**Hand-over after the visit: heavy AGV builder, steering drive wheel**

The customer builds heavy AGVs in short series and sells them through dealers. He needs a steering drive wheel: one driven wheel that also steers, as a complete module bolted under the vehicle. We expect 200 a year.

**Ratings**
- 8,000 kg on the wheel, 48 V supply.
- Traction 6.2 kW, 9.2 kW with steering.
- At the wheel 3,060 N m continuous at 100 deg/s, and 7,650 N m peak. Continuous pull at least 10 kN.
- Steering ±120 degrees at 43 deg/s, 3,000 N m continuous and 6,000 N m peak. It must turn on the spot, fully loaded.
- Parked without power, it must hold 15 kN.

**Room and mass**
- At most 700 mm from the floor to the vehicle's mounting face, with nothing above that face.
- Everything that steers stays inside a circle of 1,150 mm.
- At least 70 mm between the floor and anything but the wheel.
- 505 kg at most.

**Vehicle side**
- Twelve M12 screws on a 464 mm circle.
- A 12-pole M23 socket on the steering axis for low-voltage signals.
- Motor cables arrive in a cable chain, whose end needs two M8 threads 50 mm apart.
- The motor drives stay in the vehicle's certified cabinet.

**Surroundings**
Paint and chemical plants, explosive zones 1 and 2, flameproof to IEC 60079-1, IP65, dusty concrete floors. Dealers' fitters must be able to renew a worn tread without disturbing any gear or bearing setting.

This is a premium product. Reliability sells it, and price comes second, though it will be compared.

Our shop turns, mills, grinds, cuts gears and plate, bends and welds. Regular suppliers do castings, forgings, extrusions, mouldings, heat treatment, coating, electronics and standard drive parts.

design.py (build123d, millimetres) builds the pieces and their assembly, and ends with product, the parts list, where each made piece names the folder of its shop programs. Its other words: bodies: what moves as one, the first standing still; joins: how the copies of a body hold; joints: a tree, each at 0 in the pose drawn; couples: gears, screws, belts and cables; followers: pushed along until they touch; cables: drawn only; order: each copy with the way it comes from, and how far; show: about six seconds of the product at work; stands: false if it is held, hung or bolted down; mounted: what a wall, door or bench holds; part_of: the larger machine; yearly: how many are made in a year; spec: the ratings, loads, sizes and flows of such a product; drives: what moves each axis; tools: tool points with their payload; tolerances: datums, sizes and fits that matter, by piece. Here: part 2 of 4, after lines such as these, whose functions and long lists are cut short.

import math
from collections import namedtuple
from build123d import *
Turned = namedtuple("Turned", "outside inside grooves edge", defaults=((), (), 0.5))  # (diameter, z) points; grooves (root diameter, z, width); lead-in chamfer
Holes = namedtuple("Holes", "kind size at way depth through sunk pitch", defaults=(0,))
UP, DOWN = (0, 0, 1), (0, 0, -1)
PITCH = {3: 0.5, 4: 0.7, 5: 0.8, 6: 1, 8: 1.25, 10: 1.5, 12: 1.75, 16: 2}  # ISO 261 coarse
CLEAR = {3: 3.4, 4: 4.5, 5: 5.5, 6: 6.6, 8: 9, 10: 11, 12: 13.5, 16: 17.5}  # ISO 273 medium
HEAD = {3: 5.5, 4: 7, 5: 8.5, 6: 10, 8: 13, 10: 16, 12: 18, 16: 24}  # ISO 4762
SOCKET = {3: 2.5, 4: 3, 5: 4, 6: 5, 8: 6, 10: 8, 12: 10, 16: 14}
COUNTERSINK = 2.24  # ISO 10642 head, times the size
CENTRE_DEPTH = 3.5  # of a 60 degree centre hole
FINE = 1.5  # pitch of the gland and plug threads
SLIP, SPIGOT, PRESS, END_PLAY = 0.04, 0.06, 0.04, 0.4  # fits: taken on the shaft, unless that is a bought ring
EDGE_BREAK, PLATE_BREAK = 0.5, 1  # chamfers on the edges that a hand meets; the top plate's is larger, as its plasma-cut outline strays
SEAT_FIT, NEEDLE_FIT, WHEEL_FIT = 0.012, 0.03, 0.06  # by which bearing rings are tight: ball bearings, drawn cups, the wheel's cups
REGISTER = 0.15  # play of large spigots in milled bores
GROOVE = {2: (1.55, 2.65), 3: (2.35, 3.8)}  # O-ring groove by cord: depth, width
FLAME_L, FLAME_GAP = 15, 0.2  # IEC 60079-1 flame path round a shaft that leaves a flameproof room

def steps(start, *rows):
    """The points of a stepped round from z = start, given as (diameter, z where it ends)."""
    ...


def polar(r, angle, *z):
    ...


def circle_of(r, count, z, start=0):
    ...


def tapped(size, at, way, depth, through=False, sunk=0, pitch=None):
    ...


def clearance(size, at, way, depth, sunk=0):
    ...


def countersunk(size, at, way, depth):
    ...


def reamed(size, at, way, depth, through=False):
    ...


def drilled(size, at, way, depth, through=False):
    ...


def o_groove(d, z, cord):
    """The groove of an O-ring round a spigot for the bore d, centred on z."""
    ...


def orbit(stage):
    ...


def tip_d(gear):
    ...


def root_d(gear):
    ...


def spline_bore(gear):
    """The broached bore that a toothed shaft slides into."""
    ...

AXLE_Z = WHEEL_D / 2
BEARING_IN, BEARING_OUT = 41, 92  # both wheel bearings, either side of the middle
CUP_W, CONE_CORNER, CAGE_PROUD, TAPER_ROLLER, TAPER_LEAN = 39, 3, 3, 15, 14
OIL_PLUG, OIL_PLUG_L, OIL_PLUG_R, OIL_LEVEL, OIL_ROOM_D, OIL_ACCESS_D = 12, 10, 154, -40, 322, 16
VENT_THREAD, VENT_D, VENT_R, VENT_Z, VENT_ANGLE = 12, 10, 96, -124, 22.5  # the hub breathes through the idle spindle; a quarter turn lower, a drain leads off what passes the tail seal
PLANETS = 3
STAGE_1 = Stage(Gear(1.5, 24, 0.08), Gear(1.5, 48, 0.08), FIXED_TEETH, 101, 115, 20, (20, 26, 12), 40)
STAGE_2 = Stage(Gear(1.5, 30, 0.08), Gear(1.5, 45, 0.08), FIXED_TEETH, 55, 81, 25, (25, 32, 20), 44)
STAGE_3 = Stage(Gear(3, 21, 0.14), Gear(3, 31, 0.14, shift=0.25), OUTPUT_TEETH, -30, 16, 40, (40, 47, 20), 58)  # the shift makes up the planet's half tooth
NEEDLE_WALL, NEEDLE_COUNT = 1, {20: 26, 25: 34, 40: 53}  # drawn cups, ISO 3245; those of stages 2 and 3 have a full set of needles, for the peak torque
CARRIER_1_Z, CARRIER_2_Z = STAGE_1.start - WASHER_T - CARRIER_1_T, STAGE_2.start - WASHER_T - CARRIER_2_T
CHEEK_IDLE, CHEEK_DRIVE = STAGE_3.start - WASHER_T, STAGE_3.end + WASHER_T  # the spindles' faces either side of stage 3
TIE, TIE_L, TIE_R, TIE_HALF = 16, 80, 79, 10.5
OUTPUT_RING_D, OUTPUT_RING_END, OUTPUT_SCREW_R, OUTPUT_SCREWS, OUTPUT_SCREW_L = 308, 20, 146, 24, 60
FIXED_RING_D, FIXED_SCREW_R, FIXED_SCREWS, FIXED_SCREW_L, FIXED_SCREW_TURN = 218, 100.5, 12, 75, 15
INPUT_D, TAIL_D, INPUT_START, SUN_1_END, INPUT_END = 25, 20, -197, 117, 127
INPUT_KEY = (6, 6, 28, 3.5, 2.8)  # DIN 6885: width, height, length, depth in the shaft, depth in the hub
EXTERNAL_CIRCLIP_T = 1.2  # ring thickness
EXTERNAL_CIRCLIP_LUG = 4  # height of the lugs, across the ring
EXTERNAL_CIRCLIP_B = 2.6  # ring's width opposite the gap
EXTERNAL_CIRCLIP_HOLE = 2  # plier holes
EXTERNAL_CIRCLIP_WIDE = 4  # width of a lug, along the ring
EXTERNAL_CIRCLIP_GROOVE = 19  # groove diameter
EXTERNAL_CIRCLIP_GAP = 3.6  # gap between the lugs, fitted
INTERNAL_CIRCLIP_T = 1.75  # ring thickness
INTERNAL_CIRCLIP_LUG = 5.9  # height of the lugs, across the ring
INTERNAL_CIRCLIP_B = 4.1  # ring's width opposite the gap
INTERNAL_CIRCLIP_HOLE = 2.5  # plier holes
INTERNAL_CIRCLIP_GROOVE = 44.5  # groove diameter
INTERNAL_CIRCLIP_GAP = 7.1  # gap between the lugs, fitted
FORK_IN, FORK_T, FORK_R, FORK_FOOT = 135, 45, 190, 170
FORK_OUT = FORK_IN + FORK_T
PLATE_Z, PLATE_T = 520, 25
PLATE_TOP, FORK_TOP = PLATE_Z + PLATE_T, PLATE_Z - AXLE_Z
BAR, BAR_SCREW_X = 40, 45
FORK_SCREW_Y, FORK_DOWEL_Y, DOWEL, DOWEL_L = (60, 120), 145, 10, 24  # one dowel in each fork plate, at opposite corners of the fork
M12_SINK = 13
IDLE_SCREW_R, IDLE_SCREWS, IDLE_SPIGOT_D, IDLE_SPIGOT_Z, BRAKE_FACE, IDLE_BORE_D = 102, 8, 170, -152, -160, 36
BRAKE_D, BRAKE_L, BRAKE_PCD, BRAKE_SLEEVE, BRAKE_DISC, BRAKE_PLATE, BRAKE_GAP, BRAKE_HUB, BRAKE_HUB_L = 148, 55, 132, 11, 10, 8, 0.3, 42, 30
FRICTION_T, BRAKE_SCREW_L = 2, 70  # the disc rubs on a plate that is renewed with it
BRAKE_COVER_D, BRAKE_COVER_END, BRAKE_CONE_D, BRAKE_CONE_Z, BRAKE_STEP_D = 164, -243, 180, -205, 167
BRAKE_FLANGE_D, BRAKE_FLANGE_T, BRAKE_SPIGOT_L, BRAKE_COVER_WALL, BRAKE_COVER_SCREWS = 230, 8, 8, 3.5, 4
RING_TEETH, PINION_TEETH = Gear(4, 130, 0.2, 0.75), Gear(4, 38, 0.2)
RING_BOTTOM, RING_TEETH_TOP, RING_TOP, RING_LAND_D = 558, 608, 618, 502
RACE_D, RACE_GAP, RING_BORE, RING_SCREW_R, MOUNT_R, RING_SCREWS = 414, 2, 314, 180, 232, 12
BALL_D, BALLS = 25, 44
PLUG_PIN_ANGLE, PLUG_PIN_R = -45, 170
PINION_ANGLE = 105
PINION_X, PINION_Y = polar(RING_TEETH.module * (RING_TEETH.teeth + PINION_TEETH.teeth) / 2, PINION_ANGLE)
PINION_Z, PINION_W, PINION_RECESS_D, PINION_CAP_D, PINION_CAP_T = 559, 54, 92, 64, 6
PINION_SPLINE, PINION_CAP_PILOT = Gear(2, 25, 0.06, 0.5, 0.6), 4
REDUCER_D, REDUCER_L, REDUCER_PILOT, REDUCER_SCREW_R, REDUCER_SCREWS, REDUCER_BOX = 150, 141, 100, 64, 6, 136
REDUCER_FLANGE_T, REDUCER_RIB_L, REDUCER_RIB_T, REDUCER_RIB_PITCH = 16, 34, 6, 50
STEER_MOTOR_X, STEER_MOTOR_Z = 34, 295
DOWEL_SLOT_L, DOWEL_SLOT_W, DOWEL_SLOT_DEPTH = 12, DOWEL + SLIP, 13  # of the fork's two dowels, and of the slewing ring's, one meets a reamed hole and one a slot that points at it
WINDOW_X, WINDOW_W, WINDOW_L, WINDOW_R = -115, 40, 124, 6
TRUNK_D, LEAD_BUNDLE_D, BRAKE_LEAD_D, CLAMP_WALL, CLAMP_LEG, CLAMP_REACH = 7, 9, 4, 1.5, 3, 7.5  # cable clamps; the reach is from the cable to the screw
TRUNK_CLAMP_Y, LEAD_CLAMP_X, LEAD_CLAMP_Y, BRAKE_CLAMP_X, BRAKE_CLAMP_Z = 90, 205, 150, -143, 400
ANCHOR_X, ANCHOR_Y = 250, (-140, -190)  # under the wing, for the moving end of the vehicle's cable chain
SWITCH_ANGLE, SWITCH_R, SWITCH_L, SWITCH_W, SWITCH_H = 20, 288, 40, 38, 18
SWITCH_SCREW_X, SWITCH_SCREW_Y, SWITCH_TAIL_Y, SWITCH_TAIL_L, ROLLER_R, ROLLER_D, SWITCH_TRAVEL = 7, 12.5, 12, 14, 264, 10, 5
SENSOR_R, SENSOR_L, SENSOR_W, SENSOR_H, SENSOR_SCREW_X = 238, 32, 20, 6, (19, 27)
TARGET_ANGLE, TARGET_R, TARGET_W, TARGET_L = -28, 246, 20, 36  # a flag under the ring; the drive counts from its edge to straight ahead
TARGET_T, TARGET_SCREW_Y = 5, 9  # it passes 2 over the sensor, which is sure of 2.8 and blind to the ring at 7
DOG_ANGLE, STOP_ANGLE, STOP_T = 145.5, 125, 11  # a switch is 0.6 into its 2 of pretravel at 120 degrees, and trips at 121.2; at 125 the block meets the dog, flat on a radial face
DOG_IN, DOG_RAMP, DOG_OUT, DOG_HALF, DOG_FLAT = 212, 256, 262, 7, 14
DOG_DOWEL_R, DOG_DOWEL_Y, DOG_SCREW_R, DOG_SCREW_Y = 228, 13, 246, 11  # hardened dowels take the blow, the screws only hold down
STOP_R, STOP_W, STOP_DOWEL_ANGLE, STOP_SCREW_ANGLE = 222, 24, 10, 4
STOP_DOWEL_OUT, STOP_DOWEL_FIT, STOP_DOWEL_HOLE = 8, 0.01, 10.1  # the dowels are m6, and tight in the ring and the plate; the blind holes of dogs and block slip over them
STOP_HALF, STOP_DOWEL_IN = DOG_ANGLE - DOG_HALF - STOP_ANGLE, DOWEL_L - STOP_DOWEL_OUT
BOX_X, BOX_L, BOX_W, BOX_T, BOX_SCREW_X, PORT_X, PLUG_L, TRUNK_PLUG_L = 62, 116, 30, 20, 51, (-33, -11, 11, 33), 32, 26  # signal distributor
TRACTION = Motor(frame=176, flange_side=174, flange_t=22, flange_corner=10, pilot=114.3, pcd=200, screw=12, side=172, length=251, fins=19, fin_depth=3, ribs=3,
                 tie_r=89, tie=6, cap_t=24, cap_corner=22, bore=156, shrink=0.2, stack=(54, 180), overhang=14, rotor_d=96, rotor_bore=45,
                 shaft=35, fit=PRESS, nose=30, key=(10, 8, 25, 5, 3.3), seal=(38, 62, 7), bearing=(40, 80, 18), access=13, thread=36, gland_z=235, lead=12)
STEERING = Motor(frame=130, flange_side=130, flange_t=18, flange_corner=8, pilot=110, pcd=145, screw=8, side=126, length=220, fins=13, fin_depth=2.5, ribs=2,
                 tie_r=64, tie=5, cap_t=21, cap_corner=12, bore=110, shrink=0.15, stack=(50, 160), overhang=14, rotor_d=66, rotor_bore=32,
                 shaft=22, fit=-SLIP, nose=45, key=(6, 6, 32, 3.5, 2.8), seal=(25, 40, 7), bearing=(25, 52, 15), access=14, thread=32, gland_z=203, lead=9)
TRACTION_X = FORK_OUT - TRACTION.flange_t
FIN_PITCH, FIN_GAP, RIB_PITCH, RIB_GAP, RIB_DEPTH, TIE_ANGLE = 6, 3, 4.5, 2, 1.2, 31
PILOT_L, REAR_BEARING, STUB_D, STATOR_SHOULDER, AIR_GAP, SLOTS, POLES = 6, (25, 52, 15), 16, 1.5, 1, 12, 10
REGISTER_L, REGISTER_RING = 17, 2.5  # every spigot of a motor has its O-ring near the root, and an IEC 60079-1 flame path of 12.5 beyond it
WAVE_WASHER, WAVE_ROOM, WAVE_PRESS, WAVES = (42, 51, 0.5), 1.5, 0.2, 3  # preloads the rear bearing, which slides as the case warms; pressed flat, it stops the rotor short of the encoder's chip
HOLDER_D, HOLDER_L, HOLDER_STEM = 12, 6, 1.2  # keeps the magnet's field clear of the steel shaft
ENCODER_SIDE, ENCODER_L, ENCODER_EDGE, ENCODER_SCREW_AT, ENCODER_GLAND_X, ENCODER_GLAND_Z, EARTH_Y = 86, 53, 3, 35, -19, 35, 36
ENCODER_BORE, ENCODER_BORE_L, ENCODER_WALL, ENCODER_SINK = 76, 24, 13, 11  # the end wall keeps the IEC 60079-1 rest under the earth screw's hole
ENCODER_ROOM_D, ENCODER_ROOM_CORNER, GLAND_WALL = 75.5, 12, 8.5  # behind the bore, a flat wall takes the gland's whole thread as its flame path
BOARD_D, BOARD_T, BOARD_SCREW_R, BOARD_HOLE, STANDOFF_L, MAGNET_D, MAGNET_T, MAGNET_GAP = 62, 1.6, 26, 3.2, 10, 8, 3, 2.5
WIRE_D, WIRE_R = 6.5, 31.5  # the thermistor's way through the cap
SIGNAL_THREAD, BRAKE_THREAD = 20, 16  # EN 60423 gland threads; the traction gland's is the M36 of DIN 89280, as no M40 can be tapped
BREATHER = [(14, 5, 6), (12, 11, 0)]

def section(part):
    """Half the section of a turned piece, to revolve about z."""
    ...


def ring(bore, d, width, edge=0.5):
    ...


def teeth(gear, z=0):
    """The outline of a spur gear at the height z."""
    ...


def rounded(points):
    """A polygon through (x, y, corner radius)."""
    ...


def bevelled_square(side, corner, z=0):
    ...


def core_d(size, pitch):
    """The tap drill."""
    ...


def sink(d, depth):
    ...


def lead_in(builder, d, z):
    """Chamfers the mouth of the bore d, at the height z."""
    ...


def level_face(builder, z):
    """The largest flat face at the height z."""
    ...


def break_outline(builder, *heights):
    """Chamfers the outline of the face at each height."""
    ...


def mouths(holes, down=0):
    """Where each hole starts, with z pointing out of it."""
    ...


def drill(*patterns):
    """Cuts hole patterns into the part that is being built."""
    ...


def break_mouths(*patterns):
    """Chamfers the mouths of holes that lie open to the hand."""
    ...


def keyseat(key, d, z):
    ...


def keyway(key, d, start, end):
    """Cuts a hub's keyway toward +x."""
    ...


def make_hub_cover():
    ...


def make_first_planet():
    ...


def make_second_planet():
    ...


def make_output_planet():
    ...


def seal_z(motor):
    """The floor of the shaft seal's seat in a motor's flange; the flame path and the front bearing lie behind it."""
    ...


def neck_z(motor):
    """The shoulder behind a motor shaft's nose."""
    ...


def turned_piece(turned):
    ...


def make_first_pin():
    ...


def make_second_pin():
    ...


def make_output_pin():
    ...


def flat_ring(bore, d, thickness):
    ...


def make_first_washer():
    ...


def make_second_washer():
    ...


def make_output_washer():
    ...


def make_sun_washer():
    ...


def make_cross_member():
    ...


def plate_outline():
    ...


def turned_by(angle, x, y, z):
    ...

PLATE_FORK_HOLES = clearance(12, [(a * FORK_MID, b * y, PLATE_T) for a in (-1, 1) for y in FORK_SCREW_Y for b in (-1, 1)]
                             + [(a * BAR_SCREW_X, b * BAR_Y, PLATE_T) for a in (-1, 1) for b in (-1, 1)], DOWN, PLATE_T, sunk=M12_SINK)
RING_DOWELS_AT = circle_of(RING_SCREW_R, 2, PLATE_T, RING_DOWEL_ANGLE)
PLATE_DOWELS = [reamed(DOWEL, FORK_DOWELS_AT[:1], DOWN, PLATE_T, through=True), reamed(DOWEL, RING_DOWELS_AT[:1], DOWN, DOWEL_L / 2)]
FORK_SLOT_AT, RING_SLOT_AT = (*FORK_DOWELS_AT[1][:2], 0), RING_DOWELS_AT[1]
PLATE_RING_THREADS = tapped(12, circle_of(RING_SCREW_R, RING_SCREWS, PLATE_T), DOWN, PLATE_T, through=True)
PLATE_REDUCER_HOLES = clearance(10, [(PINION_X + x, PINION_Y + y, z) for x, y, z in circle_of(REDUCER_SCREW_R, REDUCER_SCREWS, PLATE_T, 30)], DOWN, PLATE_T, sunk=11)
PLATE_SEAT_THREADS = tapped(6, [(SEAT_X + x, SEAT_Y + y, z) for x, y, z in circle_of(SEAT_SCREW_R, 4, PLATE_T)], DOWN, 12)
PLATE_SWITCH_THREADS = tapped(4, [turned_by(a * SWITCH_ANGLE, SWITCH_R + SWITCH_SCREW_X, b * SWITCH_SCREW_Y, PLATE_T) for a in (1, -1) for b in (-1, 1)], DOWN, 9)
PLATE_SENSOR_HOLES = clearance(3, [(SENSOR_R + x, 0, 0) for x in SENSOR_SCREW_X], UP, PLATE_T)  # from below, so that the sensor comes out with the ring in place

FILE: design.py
PLATE_CLAMP_THREADS = tapped(4, [(WINDOW_X + TRUNK_D / 2 + CLAMP_REACH, TRUNK_CLAMP_Y, 0), (LEAD_CLAMP_X + LEAD_BUNDLE_D / 2 + CLAMP_REACH, LEAD_CLAMP_Y, 0)], UP, 9)
PLATE_ANCHOR_THREADS = tapped(8, [(ANCHOR_X, y, 0) for y in ANCHOR_Y], UP, 14)
PLATE_STOP_THREADS = tapped(8, [polar(STOP_R, side * STOP_SCREW_ANGLE, PLATE_T) for side in (-1, 1)], DOWN, 13)
PLATE_STOP_DOWELS = reamed(DOWEL, [polar(STOP_R, side * STOP_DOWEL_ANGLE, PLATE_T) for side in (-1, 1)], DOWN, STOP_DOWEL_IN)


def dowel_slot(x, y, z):
    """It points through the steering axis, at the other dowel of its pair."""
    with BuildSketch(Plane.XY.offset(z)) as slot:
        with Locations((x, y)):
            SlotOverall(DOWEL_SLOT_L, DOWEL_SLOT_W, rotation=math.degrees(math.atan2(y, x)))
    return slot.sketch


def make_top_plate():
    with BuildPart() as plate:
        extrude(plate_outline(), PLATE_T)
        chamfer(level_face(plate, 0).edges() + level_face(plate, PLATE_T).edges(), PLATE_BREAK)
        for middle, way in ((FORK_SLOT_AT, UP), (RING_SLOT_AT, DOWN)):
            extrude(dowel_slot(*middle), DOWEL_SLOT_DEPTH, dir=way, mode=Mode.SUBTRACT)
        with Locations((PINION_X, PINION_Y, PLATE_T)):
            sink(REDUCER_PILOT, PLATE_T)
        drill(PLATE_FORK_HOLES, *PLATE_DOWELS, PLATE_RING_THREADS, PLATE_REDUCER_HOLES)
        drill(PLATE_SEAT_THREADS, PLATE_SWITCH_THREADS, PLATE_SENSOR_HOLES, PLATE_STOP_THREADS, PLATE_STOP_DOWELS, PLATE_CLAMP_THREADS, PLATE_ANCHOR_THREADS)
    return plate.part


BRAKE_SEAT = -FORK_OUT + BRAKE_FLANGE_T
BRAKE_MOUTH = BRAKE_SEAT + BRAKE_SPIGOT_L
BRAKE_COVER = Turned([*steps(BRAKE_COVER_END, (BRAKE_COVER_D, BRAKE_CONE_Z)), (BRAKE_STEP_D - 2 * EDGE_BREAK, BRAKE_CONE_Z), (BRAKE_STEP_D, BRAKE_CONE_Z + EDGE_BREAK),
                      (BRAKE_CONE_D, -FORK_OUT), *steps(-FORK_OUT, (BRAKE_FLANGE_D, BRAKE_SEAT), (IDLE_SPIGOT_D - REGISTER, BRAKE_MOUTH))],
                     steps(BRAKE_COVER_END, (0, BRAKE_COVER_END + 8), (BRAKE_COVER_D - 2 * BRAKE_COVER_WALL, BRAKE_MOUTH)),
                     [o_groove(IDLE_SPIGOT_D, BRAKE_SEAT + 3.5, 2)], edge=1)
JACKING_THREADS = tapped(6, circle_of(IDLE_SCREW_R, 2, -FORK_OUT, 180 / IDLE_SCREWS), UP, BRAKE_FLANGE_T, through=True)  # two of its screws push the cover off its O-ring
BRAKE_COVER_HOLES = countersunk(6, circle_of(IDLE_SCREW_R, BRAKE_COVER_SCREWS, -FORK_OUT, -180 / IDLE_SCREWS), UP, BRAKE_FLANGE_T)


def make_brake_cover():
    with BuildPart() as cover:
        revolve(section(BRAKE_COVER), Axis.Z)
        drill(BRAKE_COVER_HOLES, JACKING_THREADS)
    return cover.part


# ---- Steering
PINION_BORE = spline_bore(PINION_SPLINE)
PINION = Turned(steps(0, (tip_d(PINION_TEETH), PINION_W)), steps(0, (root_d(PINION_BORE) - 0.5, PINION_W - PINION_CAP_T), (PINION_RECESS_D, PINION_W)), edge=1)
PINION_CAP = Turned(steps(-PINION_CAP_PILOT, (root_d(PINION_BORE) - 0.4, 0), (PINION_CAP_D, PINION_CAP_T)),
                    [*steps(-PINION_CAP_PILOT, (CLEAR[12], PINION_CAP_T - (COUNTERSINK * 12 - CLEAR[12]) / 2)), (COUNTERSINK * 12, PINION_CAP_T)])


def make_steering_pinion():
    with BuildPart() as pinion:
        revolve(section(PINION), Axis.Z)
        extrude(teeth(PINION_TEETH) - teeth(PINION_BORE), PINION_W, dir=UP, mode=Mode.INTERSECT, clean=False)
    return pinion.part


def make_pinion_cap():
    return turned_piece(PINION_CAP)


def dog_outline():
    """The origin lies between its dowels; both flanks point at the steering axis."""
    flank = math.tan(math.radians(DOG_HALF))
    half = [(DOG_IN, flank * DOG_IN, 1), (DOG_RAMP, flank * DOG_RAMP, 2), (DOG_OUT, DOG_FLAT, 10)]
    return rounded([(x - DOG_DOWEL_R, -y, r) for x, y, r in half] + [(x - DOG_DOWEL_R, y, r) for x, y, r in half[::-1]])


def stop_outline():
    """A sector about the steering axis, with the origin in its middle."""
    with BuildSketch() as outline:
        with BuildLine():
            inside, outside = (CenterArc((-STOP_R, 0), STOP_R + side * STOP_W / 2, -STOP_HALF, 2 * STOP_HALF) for side in (-1, 1))
            for end in (0, 1):
                Line(inside @ end, outside @ end)
        make_face()
        fillet(outline.vertices(), 1)
    return outline.sketch


DOG_HOLES = countersunk(8, [(DOG_SCREW_R - DOG_DOWEL_R, side * DOG_SCREW_Y, STOP_T) for side in (-1, 1)], DOWN, STOP_T)
DOG_DOWELS = reamed(STOP_DOWEL_HOLE, [(0, side * DOG_DOWEL_Y, 0) for side in (-1, 1)], UP, STOP_DOWEL_OUT + END_PLAY / 2)
STOP_HOLES = countersunk(8, [(x - STOP_R, y, STOP_T) for x, y, _ in PLATE_STOP_THREADS.at], DOWN, STOP_T)
STOP_DOWELS = reamed(STOP_DOWEL_HOLE, [(x - STOP_R, y, 0) for x, y, _ in PLATE_STOP_DOWELS.at], UP, STOP_DOWEL_OUT + END_PLAY / 2)


def make_trip_dog():
    with BuildPart() as dog:
        extrude(dog_outline(), STOP_T)
        drill(DOG_HOLES, DOG_DOWELS)
    return dog.part


def make_stop_block():
    with BuildPart() as block:
        extrude(stop_outline(), STOP_T)
        drill(STOP_HOLES, STOP_DOWELS)
    return block.part


TARGET_HOLES = countersunk(6, [(0, side * TARGET_SCREW_Y, TARGET_T) for side in (-1, 1)], DOWN, TARGET_T)


def target_outline():
    with BuildSketch() as outline:
        RectangleRounded(TARGET_W, TARGET_L, 2)
    return outline.sketch


def make_home_target():
    with BuildPart() as flag:
        extrude(target_outline(), TARGET_T)
        drill(TARGET_HOLES)
    return flag.part


# ---- Motors
def rear(motor):
    """Where the housing ends and the rear cap begins."""
    return motor.flange_t + motor.length


def back(motor):
    """The rear cap's outer face."""
    return rear(motor) + motor.cap_t


def board_z(motor):
    """The encoder board's component side, which looks at the magnet."""
    return back(motor) + REGISTER_L + STANDOFF_L


def holder_z(motor):
    """The shaft's rear end."""
    return board_z(motor) - MAGNET_GAP - MAGNET_T / 2 - HOLDER_L


def housing_profile(motor):
    """The extruded section: finned sides, a ribbed channel for the mounting screw in each corner, four screw ports."""
    half, screw_at, channel = motor.side / 2, polar(motor.pcd / 2, 45)[0], HEAD[motor.screw] / 2 + 1.5
    with BuildSketch() as profile:
        Rectangle(motor.side, motor.side)
        with PolarLocations(0, 4):
            with Locations((screw_at - channel, screw_at - channel)):
                RectangleRounded(half, half, channel, align=(Align.MIN, Align.MIN), mode=Mode.SUBTRACT)
        with GridLocations(motor.side, FIN_PITCH, 2, motor.fins):
            Rectangle(2 * motor.fin_depth, FIN_GAP, mode=Mode.SUBTRACT)
        with Locations(*[(a * (screw_at - channel), b * (half - 3.5 - k * RIB_PITCH)) for a in (-1, 1) for b in (-1, 1) for k in range(motor.ribs)]):
            Rectangle(2 * RIB_DEPTH, RIB_GAP, mode=Mode.SUBTRACT)
        Circle(motor.bore / 2 - STATOR_SHOULDER, mode=Mode.SUBTRACT)
        with PolarLocations(motor.tie_r, 4, TIE_ANGLE):
            Circle(core_d(motor.tie, PITCH[motor.tie]) / 2, mode=Mode.SUBTRACT)
    return profile.sketch


def housing_bore(motor):
    """The stator's seat, the section as extruded, and the rear cap's register."""
    return Turned(steps(motor.flange_t, (1.5 * motor.side, rear(motor))),
                  steps(motor.flange_t, (motor.bore, motor.stack[1]), (motor.bore - 2 * STATOR_SHOULDER, rear(motor) - REGISTER_L - 1), (motor.bore, rear(motor))), edge=0.8)


def housing_holes(motor):
    wall = motor.side / 2 - math.sqrt((motor.bore / 2 - STATOR_SHOULDER) ** 2 - (motor.thread / 2) ** 2)
    return [tapped(motor.tie, circle_of(motor.tie_r, 4, motor.flange_t, TIE_ANGLE), UP, 17), tapped(motor.tie, circle_of(motor.tie_r, 4, rear(motor), TIE_ANGLE), DOWN, 17),
            tapped(motor.thread, [(0, motor.side / 2, motor.gland_z)], (0, -1, 0), wall + 0.5, through=True, pitch=FINE)]


def motor_housing(motor):
    with BuildPart() as housing:
        extrude(housing_profile(motor).moved(Pos(0, 0, motor.flange_t)), motor.length)
        revolve(section(housing_bore(motor)), Axis.Z, mode=Mode.INTERSECT)
        drill(*housing_holes(motor))
    return housing.part


def across_corners(side, corner):
    return math.ceil(2 * math.hypot(side / 2, side / 2 - corner)) + 2


def flange_blank(motor):
    end = motor.flange_t + REGISTER_L
    return Turned(steps(-PILOT_L, (motor.pilot - SPIGOT, 0), (across_corners(motor.flange_side, motor.flange_corner), motor.flange_t), (motor.bore - SPIGOT, end)),
                  steps(-PILOT_L, (motor.seal[1], seal_z(motor)), (motor.seal[0] + FLAME_GAP, seal_z(motor) + FLAME_L), (motor.bearing[1] - 8, end - motor.bearing[2]),
                        (motor.bearing[1] - SEAT_FIT, end)),
                  [o_groove(motor.bore, motor.flange_t + REGISTER_RING, 2), o_groove(motor.pilot, -REGISTER_RING, 2)])


def flange_holes(motor):
    return [clearance(motor.screw, circle_of(motor.pcd / 2, 4, 0, 45), UP, motor.flange_t),
            clearance(motor.tie, circle_of(motor.tie_r, 4, 0, TIE_ANGLE), UP, motor.flange_t, sunk=motor.flange_t - 11)]


def motor_flange(motor):
    with BuildPart() as flange:
        revolve(section(flange_blank(motor)), Axis.Z)
        extrude(bevelled_square(motor.flange_side, motor.flange_corner), 50, both=True, mode=Mode.INTERSECT)
        break_outline(flange, 0, motor.flange_t)
        drill(*flange_holes(motor))
    return flange.part


def cap_blank(motor):
    start, end = rear(motor) - REGISTER_L, back(motor) + REGISTER_L
    floor = start + REAR_BEARING[2] + WAVE_ROOM
    return Turned(steps(start, (motor.bore - SPIGOT, rear(motor)), (across_corners(motor.frame, motor.cap_corner), back(motor)), (ENCODER_BORE - SPIGOT, end)),
                  steps(start, (REAR_BEARING[1] + SLIP / 2, floor), (WAVE_WASHER[0] - 2, floor + 3), (STUB_D + 6, end)),
                  [o_groove(motor.bore, rear(motor) - REGISTER_RING, 2), o_groove(ENCODER_BORE, back(motor) + REGISTER_RING, 2)])


def cap_holes(motor):
    boss = back(motor) + REGISTER_L
    return [clearance(motor.tie, circle_of(motor.tie_r, 4, back(motor), TIE_ANGLE), DOWN, motor.cap_t, sunk=motor.cap_t - 11),
            tapped(4, circle_of(ENCODER_SCREW_AT * math.sqrt(2), 4, back(motor), 45), DOWN, 10),
            tapped(3, circle_of(BOARD_SCREW_R, 4, boss, 45), DOWN, 8),
            drilled(WIRE_D, [(0, -WIRE_R, boss)], DOWN, boss - rear(motor) + REGISTER_L, through=True),
            drilled(motor.access, circle_of(motor.pcd / 2, 4, back(motor), 45), DOWN, motor.cap_t, through=True)]  # a straight driver's way to the mounting screws


def cap_mouths(motor):
    """The holes that stay open on the cap's back."""
    ties, *_, access = cap_holes(motor)
    return ties, access


def motor_cap(motor):
    with BuildPart() as cap:
        revolve(section(cap_blank(motor)), Axis.Z)
        extrude(bevelled_square(motor.frame, motor.cap_corner, rear(motor)), 50, both=True, mode=Mode.INTERSECT)
        break_outline(cap, rear(motor), back(motor))
        drill(*cap_holes(motor))
        break_mouths(*cap_mouths(motor))
    return cap.part


def shaft_blank(motor):
    front, back_seat, end = motor.flange_t + REGISTER_L, rear(motor) - REGISTER_L, holder_z(motor)
    return Turned(steps(-motor.nose, (motor.shaft + motor.fit, neck_z(motor)), (motor.seal[0], front - motor.bearing[2] - 0.5), (motor.bearing[0] + SEAT_FIT, front),
                        (motor.rotor_bore + 3, motor.stack[0]), (motor.rotor_bore + PRESS, motor.stack[1]), (min(motor.rotor_bore - 3, 32), back_seat),
                        (REAR_BEARING[0] + SEAT_FIT, back_seat + REAR_BEARING[2]), (STUB_D, end)))


def glue_seat(z):
    """For the magnet, or for its holder's stem."""
    return Holes("pocket", MAGNET_D + 0.1, [(0, 0, z)], DOWN, MAGNET_T / 2, False, 0)


def key_z(motor):
    return -motor.nose + 1.5 + motor.key[2] / 2


def motor_shaft(motor):
    with BuildPart() as shaft:
        revolve(section(shaft_blank(motor)), Axis.Z)
        extrude(keyseat(motor.key, motor.shaft, key_z(motor)), motor.key[3] + 1, mode=Mode.SUBTRACT)
        drill(glue_seat(holder_z(motor)))
        with Locations(*mouths(glue_seat(holder_z(motor)), MAGNET_T / 2)):  # centre hole
            Cone(0, CENTRE_DEPTH * math.tan(math.radians(30)), CENTRE_DEPTH, align=(Align.CENTER, Align.CENTER, Align.MAX), mode=Mode.SUBTRACT)
    return shaft.part


MAGNET_HOLDER = Turned(steps(-HOLDER_STEM, (MAGNET_D + SLIP, 0), (HOLDER_D, HOLDER_L)), edge=0.3)


def make_magnet_holder():
    with BuildPart() as holder:
        revolve(section(MAGNET_HOLDER), Axis.Z)
        drill(glue_seat(HOLDER_L))
    return holder.part


def make_traction_housing():
    return motor_housing(TRACTION)


def make_steering_housing():
    return motor_housing(STEERING)


def make_traction_flange():
    return motor_flange(TRACTION)


def make_steering_flange():
    return motor_flange(STEERING)


def make_traction_cap():
    return motor_cap(TRACTION)


def make_steering_cap():
    return motor_cap(STEERING)


def make_traction_shaft():
    return motor_shaft(TRACTION)


def make_steering_shaft():
    return motor_shaft(STEERING)


ENCODER_HOLES = clearance(4, circle_of(ENCODER_SCREW_AT * math.sqrt(2), 4, ENCODER_L, 45), DOWN, ENCODER_L, sunk=ENCODER_SINK)
EARTH_THREAD = tapped(4, [(0, EARTH_Y, ENCODER_L)], DOWN, 7)
ENCODER_GLAND_THREAD = tapped(SIGNAL_THREAD, [(ENCODER_GLAND_X, ENCODER_SIDE / 2, ENCODER_GLAND_Z)], (0, -1, 0), 15, pitch=FINE)


def encoder_outline():
    with BuildSketch() as outline:
        RectangleRounded(ENCODER_SIDE, ENCODER_SIDE, ENCODER_EDGE)
    return outline.sketch


def encoder_room():
    """Round, but flat under the gland."""
    with BuildSketch() as room:
        Circle(ENCODER_ROOM_D / 2)
        with Locations((0, ENCODER_SIDE / 2)):
            Rectangle(ENCODER_SIDE, 2 * GLAND_WALL, mode=Mode.SUBTRACT)
        fillet(room.vertices().group_by(Axis.Y)[-1], ENCODER_ROOM_CORNER)
    return room.sketch


def make_encoder_box():
    with BuildPart() as box:
        extrude(encoder_outline(), ENCODER_L)
        break_outline(box, 0, ENCODER_L)
        extrude(encoder_room(), ENCODER_L - ENCODER_WALL, mode=Mode.SUBTRACT)
        with Locations((0, 0, ENCODER_BORE_L)):
            sink(ENCODER_BORE, ENCODER_BORE_L)
        lead_in(box, ENCODER_BORE, 0)
        drill(ENCODER_HOLES, EARTH_THREAD, ENCODER_GLAND_THREAD)
        break_mouths(ENCODER_HOLES)
    return box.part


def make_encoder_board():
    with BuildPart() as board:
        with BuildSketch():
            Circle(BOARD_D / 2)
            with PolarLocations(BOARD_SCREW_R, 4, 45):
                Circle(BOARD_HOLE / 2, mode=Mode.SUBTRACT)
        extrude(amount=BOARD_T)
    return board.part


# ---- Bought parts
def hexagon(across, start, end, mode=Mode.ADD):
    with BuildSketch(Plane.XY.offset(start)) as shape:
        RegularPolygon(across / 2, 6, major_radius=False)
    extrude(shape.sketch, end - start, mode=mode)


def make_cap_screw(size, length):
    with BuildPart() as screw:
        revolve(section(Turned(steps(-length, (size, 0), (HEAD[size], size)), edge=size / 20)), Axis.Z)
        hexagon(SOCKET[size], 0.45 * size, size, Mode.SUBTRACT)
    return screw.part


def make_countersunk_screw(size, length):
    head = COUNTERSINK * size
    with BuildPart() as screw:
        revolve(section(Turned([*steps(-length, (size, (size - head) / 2)), (head, 0)], edge=size / 10)), Axis.Z)
        hexagon(round(0.65 * size), -0.4 * size, 0, Mode.SUBTRACT)
    return screw.part


def make_oil_plug():
    with BuildPart() as plug:
        revolve(section(Turned(steps(-OIL_PLUG_L, (OIL_PLUG, 0)), edge=0.9)), Axis.Z)
        hexagon(OIL_PLUG / 2, -OIL_PLUG_L / 2, 0, Mode.SUBTRACT)
    return plug.part


def make_external_circlip_ring():
    inner = EXTERNAL_CIRCLIP_GROOVE / 2  # it sits on the groove's floor
    across = EXTERNAL_CIRCLIP_GAP / 2 + EXTERNAL_CIRCLIP_WIDE / 2  # from the middle to a plier hole
    with BuildPart() as ring:
        with BuildSketch() as flat:
            with Locations((0, 0.2 * EXTERNAL_CIRCLIP_B)):
                Circle(inner + 0.8 * EXTERNAL_CIRCLIP_B)  # off centre: the ring thins towards its lugs
            with Locations((-across, -0.6 * inner), (across, -0.6 * inner)):
                Rectangle(EXTERNAL_CIRCLIP_WIDE, inner + EXTERNAL_CIRCLIP_LUG, align=(Align.CENTER, Align.MAX))
            Circle(inner + EXTERNAL_CIRCLIP_LUG, mode=Mode.INTERSECT)
            Circle(inner, mode=Mode.SUBTRACT)
            Rectangle(EXTERNAL_CIRCLIP_GAP, inner + 2 * EXTERNAL_CIRCLIP_LUG, align=(Align.CENTER, Align.MAX), mode=Mode.SUBTRACT)
            fillet(flat.vertices(), 0.15 * EXTERNAL_CIRCLIP_B)
            down = math.sqrt((inner + EXTERNAL_CIRCLIP_LUG - EXTERNAL_CIRCLIP_HOLE) ** 2 - across**2)
            with Locations((-across, -down), (across, -down)):
                Circle(EXTERNAL_CIRCLIP_HOLE / 2, mode=Mode.SUBTRACT)  # for the pliers
        extrude(amount=EXTERNAL_CIRCLIP_T)
    return ring.part


def make_internal_circlip_ring():
    outer = INTERNAL_CIRCLIP_GROOVE / 2  # it presses on the groove's floor
    reach, across = outer - INTERNAL_CIRCLIP_LUG + INTERNAL_CIRCLIP_HOLE, INTERNAL_CIRCLIP_GAP / 2 + INTERNAL_CIRCLIP_HOLE  # a plier hole from the middle of the ring, and of the gap
    turn = math.asin(across / reach)
    with BuildPart() as ring:
        with BuildSketch() as flat:
            Circle(outer + INTERNAL_CIRCLIP_B)
            with Locations((0, -0.2 * INTERNAL_CIRCLIP_B)):
                Circle(outer - 0.8 * INTERNAL_CIRCLIP_B, mode=Mode.SUBTRACT)  # off centre: the ring thins towards its lugs
            with Locations(Location((0, 0, 0), (0, 0, math.degrees(turn)))):
                with Locations((-INTERNAL_CIRCLIP_GAP / 4, -outer)):
                    Rectangle(2 * INTERNAL_CIRCLIP_HOLE + INTERNAL_CIRCLIP_GAP / 2, 2 * INTERNAL_CIRCLIP_LUG)
            mirror(about=Plane.YZ)
            Circle(outer, mode=Mode.INTERSECT)
            Rectangle(INTERNAL_CIRCLIP_GAP, 2 * outer, align=(Align.CENTER, Align.MAX), mode=Mode.SUBTRACT)
            fillet(flat.vertices(), 0.2 * INTERNAL_CIRCLIP_B)
            with Locations(*[(side * across, -reach * math.cos(turn)) for side in (-1, 1)]):
                Circle(INTERNAL_CIRCLIP_HOLE / 2, mode=Mode.SUBTRACT)  # for the pliers
        extrude(amount=INTERNAL_CIRCLIP_T)
    return ring.part


def make_dowel(fit=0):
    return turned_piece(Turned(steps(0, (DOWEL + fit, DOWEL_L)), edge=0.6))


def make_key(key):
    with BuildPart() as bar:
        with BuildSketch():
            SlotOverall(key[2], key[0])
        extrude(amount=key[1])
        chamfer(bar.faces().sort_by(Axis.Z)[0].edges() + bar.faces().sort_by(Axis.Z)[-1].edges(), 0.3)
    return bar.part


def make_o_ring(d, cord):
    """d is the diameter of the cord's middle."""
    with BuildPart() as seal:
        Torus(d / 2, cord / 2)
    return seal.part


def make_lip_seal(bore, d, width, dust_lip=False):
    """The open side, with the oil lip, faces -z."""
    wall = (d - bore) / 10
    heel = [(bore / 2, width), (bore / 2, 0.95 * width), (bore / 2 + 0.7 * wall, 0.8 * width)] if dust_lip else [(bore / 2 + wall, width)]
    with BuildPart() as seal:
        with BuildSketch(Plane.XZ):
            Polygon((d / 2 - 0.5, 0), (d / 2, 0.5), (d / 2, width - 0.5), (d / 2 - 0.5, width), *heel, (bore / 2, 0.3 * width), (bore / 2, 0.15 * width),
                    (bore / 2 + 1.5 * wall, 0.15 * width), (bore / 2 + 2 * wall, width - wall), (d / 2 - wall, width - wall), (d / 2 - wall, 0), align=None)
        revolve(axis=Axis.Z)
    return seal.part


def ball_track(bore, d, width, play=0, mode=Mode.ADD):
    with Locations((0, 0, width / 2)):
        Torus((bore + d) / 4, 0.15 * (d - bore) + play, mode=mode)


def make_bearing_inner(bore, d, width):
    with BuildPart() as inner:
        revolve(section(ring(bore, bore + 0.32 * (d - bore), width)), Axis.Z)
        ball_track(bore, d, width, 0.04, Mode.SUBTRACT)
    return inner.part


def make_bearing_outer(bore, d, width):
    """With its balls and seals."""
    race, rim = bore + 0.32 * (d - bore) + 0.1, d - 0.3 * (d - bore)
    with BuildPart() as outer:
        revolve(section(Turned(steps(0, (d, width)), steps(0, (rim, 0.6), (race, width - 0.6), (rim, width)))), Axis.Z)
        ball_track(bore, d, width)
    return outer.part


def make_wave_washer():
    bore, d, thickness = WAVE_WASHER
    height = lambda angle: (WAVE_ROOM + WAVE_PRESS - thickness) * (1 - math.cos(math.radians(WAVES * angle))) / 2
    rims = [Edge.make_spline([polar(size / 2, angle, height(angle)) for angle in range(0, 360, 10)], periodic=True) for size in (bore, d)]
    with BuildPart() as washer:
        extrude(Face.make_surface_from_curves(*rims), thickness, dir=UP)
    return washer.part

def make_needle_cup(bore, d, width):
    needle = (d - bore) / 2 - NEEDLE_WALL
    with BuildPart() as cup:
        Cylinder(d / 2, width)
        fillet(cup.edges().filter_by(GeomType.CIRCLE), 0.8 * NEEDLE_WALL)
        Cylinder(d / 2 - NEEDLE_WALL, width - 2 * NEEDLE_WALL, mode=Mode.SUBTRACT)
        Cylinder(bore / 2 + 0.2 * needle, width, mode=Mode.SUBTRACT)  # the lips keep the cage in
    return Pos(0, 0, width / 2) * cup.part


def make_needles(bore, d, width):
    needle, room = (d - bore) / 2 - NEEDLE_WALL, width - 2 * NEEDLE_WALL
    middle = (bore + needle) / 2
    with BuildPart() as needles:
        Cylinder(middle + 0.25 * needle, room - 0.2)  # the cage; in a full set, the grease that holds the needles until they are fitted
        Cylinder(middle - 0.2 * needle, room, mode=Mode.SUBTRACT)
        with PolarLocations(middle, NEEDLE_COUNT[bore]):
            Cylinder(needle / 2 - 0.01, room - 0.4 * needle - 0.6)
    return Pos(0, 0, width / 2) * needles.part


def taper_race(bore, d, z):
    """The diameter of a wheel bearing's outer raceway, z from the cup's back."""
    return d - 0.36 * (d - bore) + 2 * math.tan(math.radians(TAPER_LEAN)) * z


def make_taper_cup(bore, d):
    return turned_piece(Turned(steps(0, (d, CUP_W)), [(taper_race(bore, d, z), z) for z in (0, CUP_W)], edge=1))


def make_taper_cone(bore, d):
    """Its back lies a bearing's width from the cup's."""
    width = BEARING_OUT - BEARING_IN
    low, high = (taper_race(bore, d, z) - 2 * TAPER_ROLLER / math.cos(math.radians(TAPER_LEAN)) - 0.2 for z in (4, 40))
    with BuildPart() as cone:
        revolve(section(Turned([(low + 6, 0), (low + 6, 4), (low, 4), (high, 40), (high + 8, 40), (high + 8, width)], steps(0, (bore, width)), edge=1)), Axis.Z)
        with BuildSketch(Plane.XZ) as corner:
            with Locations((bore / 2, width)):
                Rectangle(2 * CONE_CORNER, 2 * CONE_CORNER)
            with Locations((bore / 2 + CONE_CORNER, width - CONE_CORNER)):
                Circle(CONE_CORNER, mode=Mode.SUBTRACT)
        revolve(corner.sketch, Axis.Z, mode=Mode.SUBTRACT)
    return cone.part


def make_taper_rollers(bore, d):
    """In their cage, which stands proud of the cup's back."""
    with BuildPart() as rollers:
        revolve(section(Turned(*[[(taper_race(bore, d, z) - TAPER_ROLLER + wall, z) for z in (-CAGE_PROUD, CUP_W)] for wall in (6, 1)], edge=0)), Axis.Z)
        with PolarLocations(taper_race(bore, d, 19) / 2 - 0.04, 40):
            with Locations(Location((0, 0, 19), (0, TAPER_LEAN, 0)) * Pos(-TAPER_ROLLER / 2, 0, 0)):
                Cylinder(TAPER_ROLLER / 2, 31)
    return rollers.part


MOUNT_THREADS = tapped(12, circle_of(MOUNT_R, RING_SCREWS, RING_TOP - RING_BOTTOM), DOWN, 24)
DOG_THREADS = tapped(8, [turned_by(side * DOG_ANGLE, DOG_DOWEL_R + x, y, 0) for side in (1, -1) for x, y, _ in DOG_HOLES.at], UP, 13)
RING_DOWELS = reamed(DOWEL, [turned_by(side * DOG_ANGLE, DOG_DOWEL_R + x, y, 0) for side in (1, -1) for x, y, _ in DOG_DOWELS.at], UP, STOP_DOWEL_IN)
TARGET_THREADS = tapped(6, [turned_by(TARGET_ANGLE, TARGET_R + x, y, 0) for x, y, _ in TARGET_HOLES.at], UP, 13)
RACE_Z = (RING_BOTTOM + RING_TEETH_TOP) / 2
INNER_RING_H = RING_TEETH_TOP - PLATE_TOP
INNER_RING_HOLES = clearance(12, circle_of(RING_SCREW_R, RING_SCREWS, INNER_RING_H), DOWN, INNER_RING_H, sunk=M12_SINK)


def make_slewing_outer_ring():
    height = RING_TOP - RING_BOTTOM
    with BuildPart() as outer:
        revolve(section(Turned(steps(0, (tip_d(RING_TEETH) + 5, RING_TEETH_TOP - RING_BOTTOM), (RING_LAND_D, height)), steps(0, (RACE_D + RACE_GAP, height)), edge=2)), Axis.Z)
        with Locations((0, 0, RACE_Z - RING_BOTTOM)):
            Torus(RACE_D / 2, BALL_D / 2 + 0.03, mode=Mode.SUBTRACT)
        drill(MOUNT_THREADS, DOG_THREADS, RING_DOWELS, TARGET_THREADS)
        extrude(teeth(RING_TEETH), height, dir=UP, mode=Mode.INTERSECT, clean=False)
    return outer.part


def make_slewing_inner_ring():
    with BuildPart() as race:
        revolve(section(ring(RING_BORE, RACE_D - RACE_GAP, INNER_RING_H, edge=1.5)), Axis.Z)
        with Locations((0, 0, RACE_Z - PLATE_TOP)):
            Torus(RACE_D / 2, BALL_D / 2 + 0.03, mode=Mode.SUBTRACT)
        drill(INNER_RING_HOLES, reamed(DOWEL, [(x, y, 0) for x, y, _ in RING_DOWELS_AT], UP, DOWEL_L / 2))
        drill(drilled(8, [polar(PLUG_PIN_R, PLUG_PIN_ANGLE, INNER_RING_H)], DOWN, 5))  # the filling plug's taper pin
    return race.part


def make_slewing_balls():
    with BuildPart() as balls:
        revolve(section(Turned(steps(-4, (RACE_D + 6, 4)), steps(-4, (RACE_D - 6, 4)), edge=0)), Axis.Z)  # spacers
        with PolarLocations(RACE_D / 2, BALLS, 180 / BALLS):
            Sphere(BALL_D / 2)
    return balls.part


REDUCER_AXIS, REDUCER_FACE = STEER_MOTOR_Z - PLATE_Z, STEER_MOTOR_X - PINION_X
REDUCER_SHAFT_D, REDUCER_HUB_D = 60, 44
REDUCER_THREADS = [tapped(10, circle_of(REDUCER_SCREW_R, REDUCER_SCREWS, 0, 30), DOWN, 20),
                   tapped(8, [(REDUCER_FACE, y, REDUCER_AXIS + z) for y, z, _ in circle_of(STEERING.pcd / 2, 4, 0, 45)], (-1, 0, 0), 16)]
SPLINE_TOP = PINION_Z + PINION_W - PINION_CAP_T - PINION_CAP_PILOT - 1 - PLATE_Z
OUTPUT_THREAD = tapped(12, [(0, 0, SPLINE_TOP)], DOWN, 26)


def reducer_output_blank(play=0):
    return Turned(steps(REDUCER_AXIS - 25, (REDUCER_SHAFT_D + play, -40 - play), (REDUCER_SHAFT_D + 20 + play, -20 + play), (REDUCER_SHAFT_D + play, PINION_Z - PLATE_Z)), edge=0)


def reducer_input_blank(play=0):
    """z = 0 is the motor's face."""
    start = REDUCER_SHAFT_D / 2 + 1 - REDUCER_FACE - 20 * play
    return Turned(steps(start, (REDUCER_HUB_D + play, -70 - play), (REDUCER_HUB_D + 12 + play, -55 + play), (REDUCER_HUB_D + play, -PILOT_L - 4 + 40 * play)), edge=0)


def make_reducer_case():
    inlet = Plane.YZ.offset(REDUCER_FACE).shift_origin((REDUCER_FACE, 0, REDUCER_AXIS))
    neck = -REDUCER_L - REDUCER_FLANGE_T
    with BuildPart() as case:
        revolve(section(Turned(steps(-REDUCER_L, (REDUCER_D, 0), (REDUCER_PILOT - SLIP, 12)), edge=1)), Axis.Z)
        extrude(bevelled_square(REDUCER_D, 12, -REDUCER_L), -REDUCER_FLANGE_T)
        with Locations((0, 0, REDUCER_AXIS)):
            Box(REDUCER_BOX, REDUCER_BOX, 2 * (neck - REDUCER_AXIS))
        with BuildSketch(*[side.offset(k * REDUCER_RIB_PITCH) for side in (Plane.XZ, Plane.YZ) for k in (-1, 0, 1)]):  # ribs under the flange
            Polygon((-REDUCER_BOX / 2, neck - REDUCER_RIB_L), (REDUCER_BOX / 2, neck - REDUCER_RIB_L), (REDUCER_D / 2, neck), (-REDUCER_D / 2, neck), align=None)
        extrude(amount=REDUCER_RIB_T / 2, both=True)
        with BuildSketch(inlet):
            Circle(STEERING.frame / 2 - 5)
        extrude(amount=-REDUCER_FACE)
        extrude(inlet * bevelled_square(STEERING.frame, STEERING.flange_corner), -24)
        revolve(section(reducer_output_blank(0.1)), Axis.Z, mode=Mode.SUBTRACT)
        revolve(inlet * section(reducer_input_blank(0.1)), Axis(inlet.origin, inlet.z_dir), mode=Mode.SUBTRACT)
        with Locations(inlet):
            sink(STEERING.pilot, PILOT_L + 1)
        drill(*REDUCER_THREADS)
    return case.part


def make_reducer_output():
    with BuildPart() as shaft:
        revolve(section(reducer_output_blank()), Axis.Z)
        extrude(teeth(PINION_SPLINE, PINION_Z - PLATE_Z), SPLINE_TOP + PLATE_Z - PINION_Z, dir=UP)
        drill(OUTPUT_THREAD)
    return shaft.part


def make_reducer_input():
    with BuildPart() as hub:
        revolve(section(reducer_input_blank()), Axis.Z)
        sink(STEERING.shaft, STEERING.nose + 2)
        keyway(STEERING.key, STEERING.shaft, -STEERING.nose - 2, 0)
    return hub.part


def make_stator(motor):
    """Laminations and potted windings."""
    start, end = motor.stack
    bore = motor.rotor_d + 2 * AIR_GAP
    with BuildPart() as stator:
        revolve(section(Turned(steps(start, (motor.bore + motor.shrink, end)), steps(start, (bore, end)))), Axis.Z)
        with PolarLocations(bore / 2, SLOTS, 180 / SLOTS):
            with Locations((0, 0, start)):
                Box(4, 3, end - start, align=(Align.CENTER, Align.CENTER, Align.MIN), mode=Mode.SUBTRACT)
    return stator.part


def make_end_winding(motor):
    inside, outside = motor.rotor_d / 2 + 4, motor.bore / 2 - 5
    with BuildPart() as winding:
        revolve(section(ring(2 * inside + 4, 2 * outside - 4, motor.overhang - 4, edge=1)), Axis.Z)
        with BuildSketch():
            with PolarLocations((inside + outside) / 2 - 0.5, SLOTS):
                RectangleRounded(outside - inside - 1, 0.44 * inside, 3)
        extrude(amount=motor.overhang)
    return winding.part


def make_rotor(motor):
    start, end = motor.stack
    with BuildPart() as rotor:
        revolve(section(Turned(steps(start, (motor.rotor_d, end)), steps(start, (motor.rotor_bore, end)))), Axis.Z)
        with PolarLocations(motor.rotor_d / 2, POLES):  # between the magnets
            with Locations((0, 0, start)):
                Box(7, 3, end - start, align=(Align.CENTER, Align.CENTER, Align.MIN), mode=Mode.SUBTRACT)
    return rotor.part


def fitting(thread, length, rows):
    """z = 0 is the face that it is screwed down on."""
    with BuildPart() as body:
        revolve(section(Turned(steps(-length, (thread, 0)), edge=0)), Axis.Z)
        for (across, end, flats), start in zip(rows, [0, *(row[1] for row in rows)]):
            if flats:
                hexagon(across, start, end)
            else:
                revolve(section(Turned(steps(start, (across, end)), edge=0.6)), Axis.Z)
    return body.part


def make_gland(thread, length, rows):
    """Its body is screwed in first; the leads are drawn through and sealed in it afterwards, so that they are never twisted."""
    mouth, top, _ = rows[-1]
    with BuildPart() as gland:
        add(fitting(thread, length, rows))
        with Locations((0, 0, top)):
            sink(thread - 5, top + length)
            sink(mouth - 4, 0.3 * top)
    return gland.part


def make_breather():
    with BuildPart() as breather:
        add(fitting(VENT_THREAD, 8, BREATHER))
        with Locations((0, 0, BREATHER[0][1])):  # up to the sintered cap
            sink(VENT_THREAD / 2, BREATHER[0][1] + 8)
    return breather.part


def make_standoff():
    with BuildPart() as post:
        hexagon(5.5, 0, STANDOFF_L)
        Cylinder(1.5, 6, align=(Align.CENTER, Align.CENTER, Align.MAX))
        with Locations((0, 0, STANDOFF_L)):
            sink(3, 7)
    return post.part


def make_magnet():
    return turned_piece(Turned(steps(0, (MAGNET_D, MAGNET_T)), edge=0.3))


BRAKE_HOLES = drilled(6.4, circle_of(BRAKE_PCD / 2, 3, BRAKE_L, 90), DOWN, BRAKE_L, through=True)


def make_brake_body():
    """Coil, springs and spacer sleeves; z = 0 is the friction plate's face."""
    low = BRAKE_DISC + BRAKE_PLATE + BRAKE_GAP
    with BuildPart() as body:
        revolve(section(Turned(steps(low, (BRAKE_D, BRAKE_L)), steps(low, (BRAKE_HUB + 1, BRAKE_L)), edge=1)), Axis.Z)
        with PolarLocations(BRAKE_PCD / 2, 3, 90):
            Cylinder(BRAKE_SLEEVE / 2, low, align=(Align.CENTER, Align.CENTER, Align.MIN))
        drill(BRAKE_HOLES)
    return body.part


def make_brake_friction_plate():
    with BuildPart() as plate:
        add(flat_ring(BRAKE_HUB + 1, BRAKE_D, FRICTION_T))
        drill(BRAKE_HOLES)
    return plate.part


def make_brake_armature():
    with BuildPart() as plate:
        with BuildSketch(Plane.XY.offset(BRAKE_DISC)):
            Circle(BRAKE_D / 2 - 0.5)
            Circle(BRAKE_HUB / 2 + 0.5, mode=Mode.SUBTRACT)
            with PolarLocations(BRAKE_PCD / 2, 3, 90):
                Circle(BRAKE_SLEEVE / 2 + 0.2, mode=Mode.SUBTRACT)
        extrude(amount=BRAKE_PLATE)
    return plate.part


def make_brake_disc():
    with BuildPart() as disc:
        revolve(section(Turned(steps(0, (BRAKE_PCD - BRAKE_SLEEVE - 2, BRAKE_DISC), (BRAKE_HUB, BRAKE_HUB_L)), steps(0, (TAIL_D, BRAKE_HUB_L)))), Axis.Z)
        keyway(INPUT_KEY, TAIL_D, 0, BRAKE_HUB_L)
    return disc.part


SWITCH_HOLES = clearance(4, [(SWITCH_SCREW_X, side * SWITCH_SCREW_Y, SWITCH_H / 2) for side in (-1, 1)], DOWN, SWITCH_H, sunk=5)
PLUNGER_D, SWITCH_NOSE = 7, 14


def make_switch_body():
    """The origin is the middle of the face that the plunger leaves, toward -x."""
    with BuildPart() as body:
        Box(SWITCH_L, SWITCH_W, SWITCH_H, align=(Align.MIN, Align.CENTER, Align.CENTER))
        chamfer(body.edges().filter_by(Axis.Z), 1.5)
        with BuildSketch(Plane.YZ):
            Circle(SWITCH_NOSE / 2)
        extrude(amount=-12)
        with BuildSketch(Plane.YZ.offset(SWITCH_L)):  # cable outlet
            with Locations((SWITCH_TAIL_Y, 0)):
                Circle(5)
        extrude(amount=4)
        with BuildSketch(Plane.YZ.offset(SWITCH_L)):
            with Locations((SWITCH_TAIL_Y, 0)):
                Circle(2.5)
        extrude(amount=SWITCH_TAIL_L)
        with BuildSketch(Plane.YZ):
            Rectangle(PLUNGER_D + 0.1, PLUNGER_D + 0.1)
        extrude(amount=-12, mode=Mode.SUBTRACT)
        with BuildSketch(Plane.YZ):
            Rectangle(PLUNGER_D + 3, PLUNGER_D + 3)
        extrude(amount=2 + SWITCH_TRAVEL, mode=Mode.SUBTRACT)
        drill(SWITCH_HOLES, SWITCH_HOLES._replace(at=[(x, y, -z) for x, y, z in SWITCH_HOLES.at], way=UP))  # it mounts either way up
    return body.part


def make_switch_plunger():
    reach = SWITCH_R - ROLLER_R
    with BuildPart() as plunger:
        Box(reach, PLUNGER_D, PLUNGER_D, align=(Align.MAX, Align.CENTER, Align.CENTER))
        Box(2, PLUNGER_D + 2, PLUNGER_D + 2, align=(Align.MIN, Align.CENTER, Align.CENTER))
        with Locations((-reach, 0, 0)):
            Cylinder(ROLLER_D / 2, PLUNGER_D - 2)
    return plunger.part


SENSOR_THREADS = tapped(3, [(x, 0, 0) for x in SENSOR_SCREW_X], UP, SENSOR_H, through=True)


def make_home_sensor():
    with BuildPart() as sensor:
        Box(SENSOR_L, SENSOR_W, SENSOR_H, align=(Align.MIN, Align.CENTER, Align.MIN))
        chamfer(sensor.edges().filter_by(Axis.Z), 1)
        drill(SENSOR_THREADS)
    return sensor.part


BOX_HOLES = clearance(4, [(side * BOX_SCREW_X, 0, BOX_T) for side in (-1, 1)], DOWN, BOX_T, sunk=6)
BOX_PORTS = drilled(12, [(x, 0, BOX_T) for x in PORT_X], DOWN, 9)._replace(pitch=1)  # IEC 61076-2-101 M12 sockets


def make_distributor():
    with BuildPart() as box:
        Box(BOX_L, BOX_W, BOX_T, align=(Align.CENTER, Align.CENTER, Align.MIN))
        fillet(box.edges().filter_by(Axis.Z), 4)
        drill(BOX_HOLES, BOX_PORTS)
    return box.part


def clamp_hole(d):
    return clearance(4, [(d / 2 + CLAMP_REACH, 0, -CLAMP_LEG)], UP, CLAMP_LEG)


def clamp_axis(d):
    return -d / 2 - CLAMP_WALL


def make_cable_clamp(d):
    """It hangs under z = 0, and the cable runs along y."""
    with BuildPart() as clamp:
        with BuildSketch(Plane.XZ):
            Rectangle(d / 2 + CLAMP_REACH + 5, CLAMP_LEG, align=(Align.MIN, Align.MAX))
            with Locations((0, clamp_axis(d))):
                Circle(d / 2 + CLAMP_WALL)
                Circle(d / 2, mode=Mode.SUBTRACT)
        extrude(amount=5, both=True)
        drill(clamp_hole(d))
    return clamp.part


def make_lead_plug():
    return turned_piece(Turned(steps(-8, (12, 0), (15, 11), (13, 24), (8, PLUG_L))))


def make_trunk_plug():
    return turned_piece(Turned(steps(0, (16, 6), (22, 14), (26, TRUNK_PLUG_L))))


# ---- Places
ALONG_X = Plane.YZ.location
AXLE = Pos(0, 0, AXLE_Z) * ALONG_X
FLIP = Rot(0, 180, 0)
INPUT_TURN = 180 / STAGE_1.sun.teeth  # a gap of the first sun faces each planet
INPUT, OUTPUT = AXLE * Rot(0, 0, INPUT_TURN), AXLE * Pos(0, 0, CHEEK_IDLE)
MOTORS = [(TRACTION, AXLE * Pos(0, 0, TRACTION_X), Rot(0, 0, INPUT_TURN)), (STEERING, Pos(STEER_MOTOR_X, PINION_Y, STEER_MOTOR_Z) * ALONG_X, Rot(0, 0, 0))]
(_, DRIVE_MOTOR, _), (_, STEER_MOTOR, _) = MOTORS
DRIVE_ROTOR = INPUT * Pos(0, 0, TRACTION_X)
DRIVE_PLATE, IDLE_PLATE = AXLE * Pos(0, 0, FORK_IN), AXLE * FLIP * Pos(0, 0, FORK_IN)
TOP_PLATE, OUTER_RING, INNER_RING = Pos(0, 0, PLATE_Z), Pos(0, 0, RING_BOTTOM), Pos(0, 0, PLATE_TOP)
SIDES = (AXLE, AXLE * FLIP)
REDUCER = Pos(PINION_X, PINION_Y, PLATE_Z)
PINION_TURN = Rot(0, 0, PINION_ANGLE + 180 + (PINION_ANGLE * RING_TEETH.teeth + 180) / PINION_TEETH.teeth)  # a gap meets the ring's tooth
BRAKE = AXLE * Pos(0, 0, BRAKE_FACE - FRICTION_T) * FLIP
SWITCHES = [Rot(0, 0, side * SWITCH_ANGLE) * Pos(SWITCH_R, 0, PLATE_TOP + SWITCH_H / 2) for side in (1, -1)]
DOGS = [Rot(0, 0, side * DOG_ANGLE) * Pos(DOG_DOWEL_R, 0, RING_BOTTOM) * Rot(180, 0, 0) for side in (1, -1)]
TARGET = Rot(0, 0, TARGET_ANGLE) * Pos(TARGET_R, 0, RING_BOTTOM) * Rot(180, 0, 0)
STOP, SENSOR = Pos(STOP_R, 0, PLATE_TOP), Pos(SENSOR_R, 0, PLATE_TOP)
CLAMPS = {TRUNK_D: Pos(WINDOW_X, TRUNK_CLAMP_Y, PLATE_Z), LEAD_BUNDLE_D: Pos(LEAD_CLAMP_X, LEAD_CLAMP_Y, PLATE_Z),
          BRAKE_LEAD_D: Plane((BRAKE_CLAMP_X, FORK_R, BRAKE_CLAMP_Z), x_dir=(-1, 0, 0), z_dir=(0, -1, 0)).location}
TRUNK_PLUG = (0, 0, RING_TOP - TRUNK_PLUG_L)  # in the vehicle's socket, on the steering axis
DISTRIBUTOR = Pos(BOX_X, FORK_R, PLATE_Z - BAR / 2) * Rot(-90, 0, 0)


def along(z):
    return Pos(0, 0, z)


def screws(place, holes):
    """Where the screws of a hole pattern bear."""
    return [place * mouth for mouth in mouths(holes, holes.sunk)]


def dowels(place, holes):
    """Where the dowels of a hole pattern bottom."""
    return [place * mouth for mouth in mouths(holes, holes.depth)]


def planets(stage, *heights):
    """The planets' places, each at every height given."""
    return [AXLE * Rot(0, 0, 360 * k / PLANETS) * Pos(orbit(stage), 0, z) for k in range(PLANETS) for z in heights]


def needle_heights(stage):
    count = (stage.end - stage.start) // stage.needle[2]
    return [(stage.start + stage.end - count * stage.needle[2]) / 2 + k * stage.needle[2] for k in range(count)]


def groove_ring(place, groove, cord):
    """An O-ring in the middle of a spigot's groove."""
    root, z, width = groove
    return place * along(z + width / 2) * make_o_ring(root + GROOVE[cord][0], cord)


if __name__ == "__main__":
    needle_sets = {stage: (make_needle_cup(*stage.needle), make_needles(*stage.needle)) for stage in (STAGE_1, STAGE_2, STAGE_3)}
    first_washer, second_washer, output_washer, sun_washer = make_first_washer(), make_second_washer(), make_output_washer(), make_sun_washer()
    first_planet, second_planet, output_planet = make_first_planet(), make_second_planet(), make_output_planet()
    first_pin, second_pin, output_pin = make_first_pin(), make_second_pin(), make_output_pin()
    hub_cover, cross_member, trip_dog, encoder_box, encoder_board = make_hub_cover(), make_cross_member(), make_trip_dog(), make_encoder_box(), make_encoder_board()
    cap = {size: make_cap_screw(*size) for size in [(3, 6), (3, 30), (4, 6), (4, 10), (4, 20), (4, 50), (5, 25), (6, 25), (6, BRAKE_SCREW_L), (8, 20), (8, 30), (8, OUTPUT_SCREW_L),
                                                    (8, FIXED_SCREW_L), (10, 30), (12, 35), (12, 40), (12, 50), (12, 70), (TIE, TIE_L)]}
    flat = {size: make_countersunk_screw(*size) for size in [(6, 16), (8, 20), (12, 30)]}
    dowel, stop_dowel, standoff, lead_plug, oil_plug, breather = make_dowel(), make_dowel(STOP_DOWEL_FIT), make_standoff(), make_lead_plug(), make_oil_plug(), make_breather()
    windings = [make_end_winding(motor) for motor, _, _ in MOTORS]
    small_inner, small_outer = make_bearing_inner(*REAR_BEARING), make_bearing_outer(*REAR_BEARING)
    second_needles = planets(STAGE_2, *needle_heights(STAGE_2)) + [AXLE * along(z) for z in (STAGE_2.start + 10, STAGE_3.start + 2, CARRIER_2_Z - 7)]
    boards = [place * along(board_z(motor) + BOARD_T) * FLIP for motor, place, _ in MOTORS]
    boxes = [place * along(back(motor)) for motor, place, _ in MOTORS]
    small_bearings = [DRIVE_MOTOR * along(rear(TRACTION) - REGISTER_L), STEER_MOTOR * along(rear(STEERING) - REGISTER_L), STEER_MOTOR * along(STEERING.flange_t + REGISTER_L - STEERING.bearing[2])]
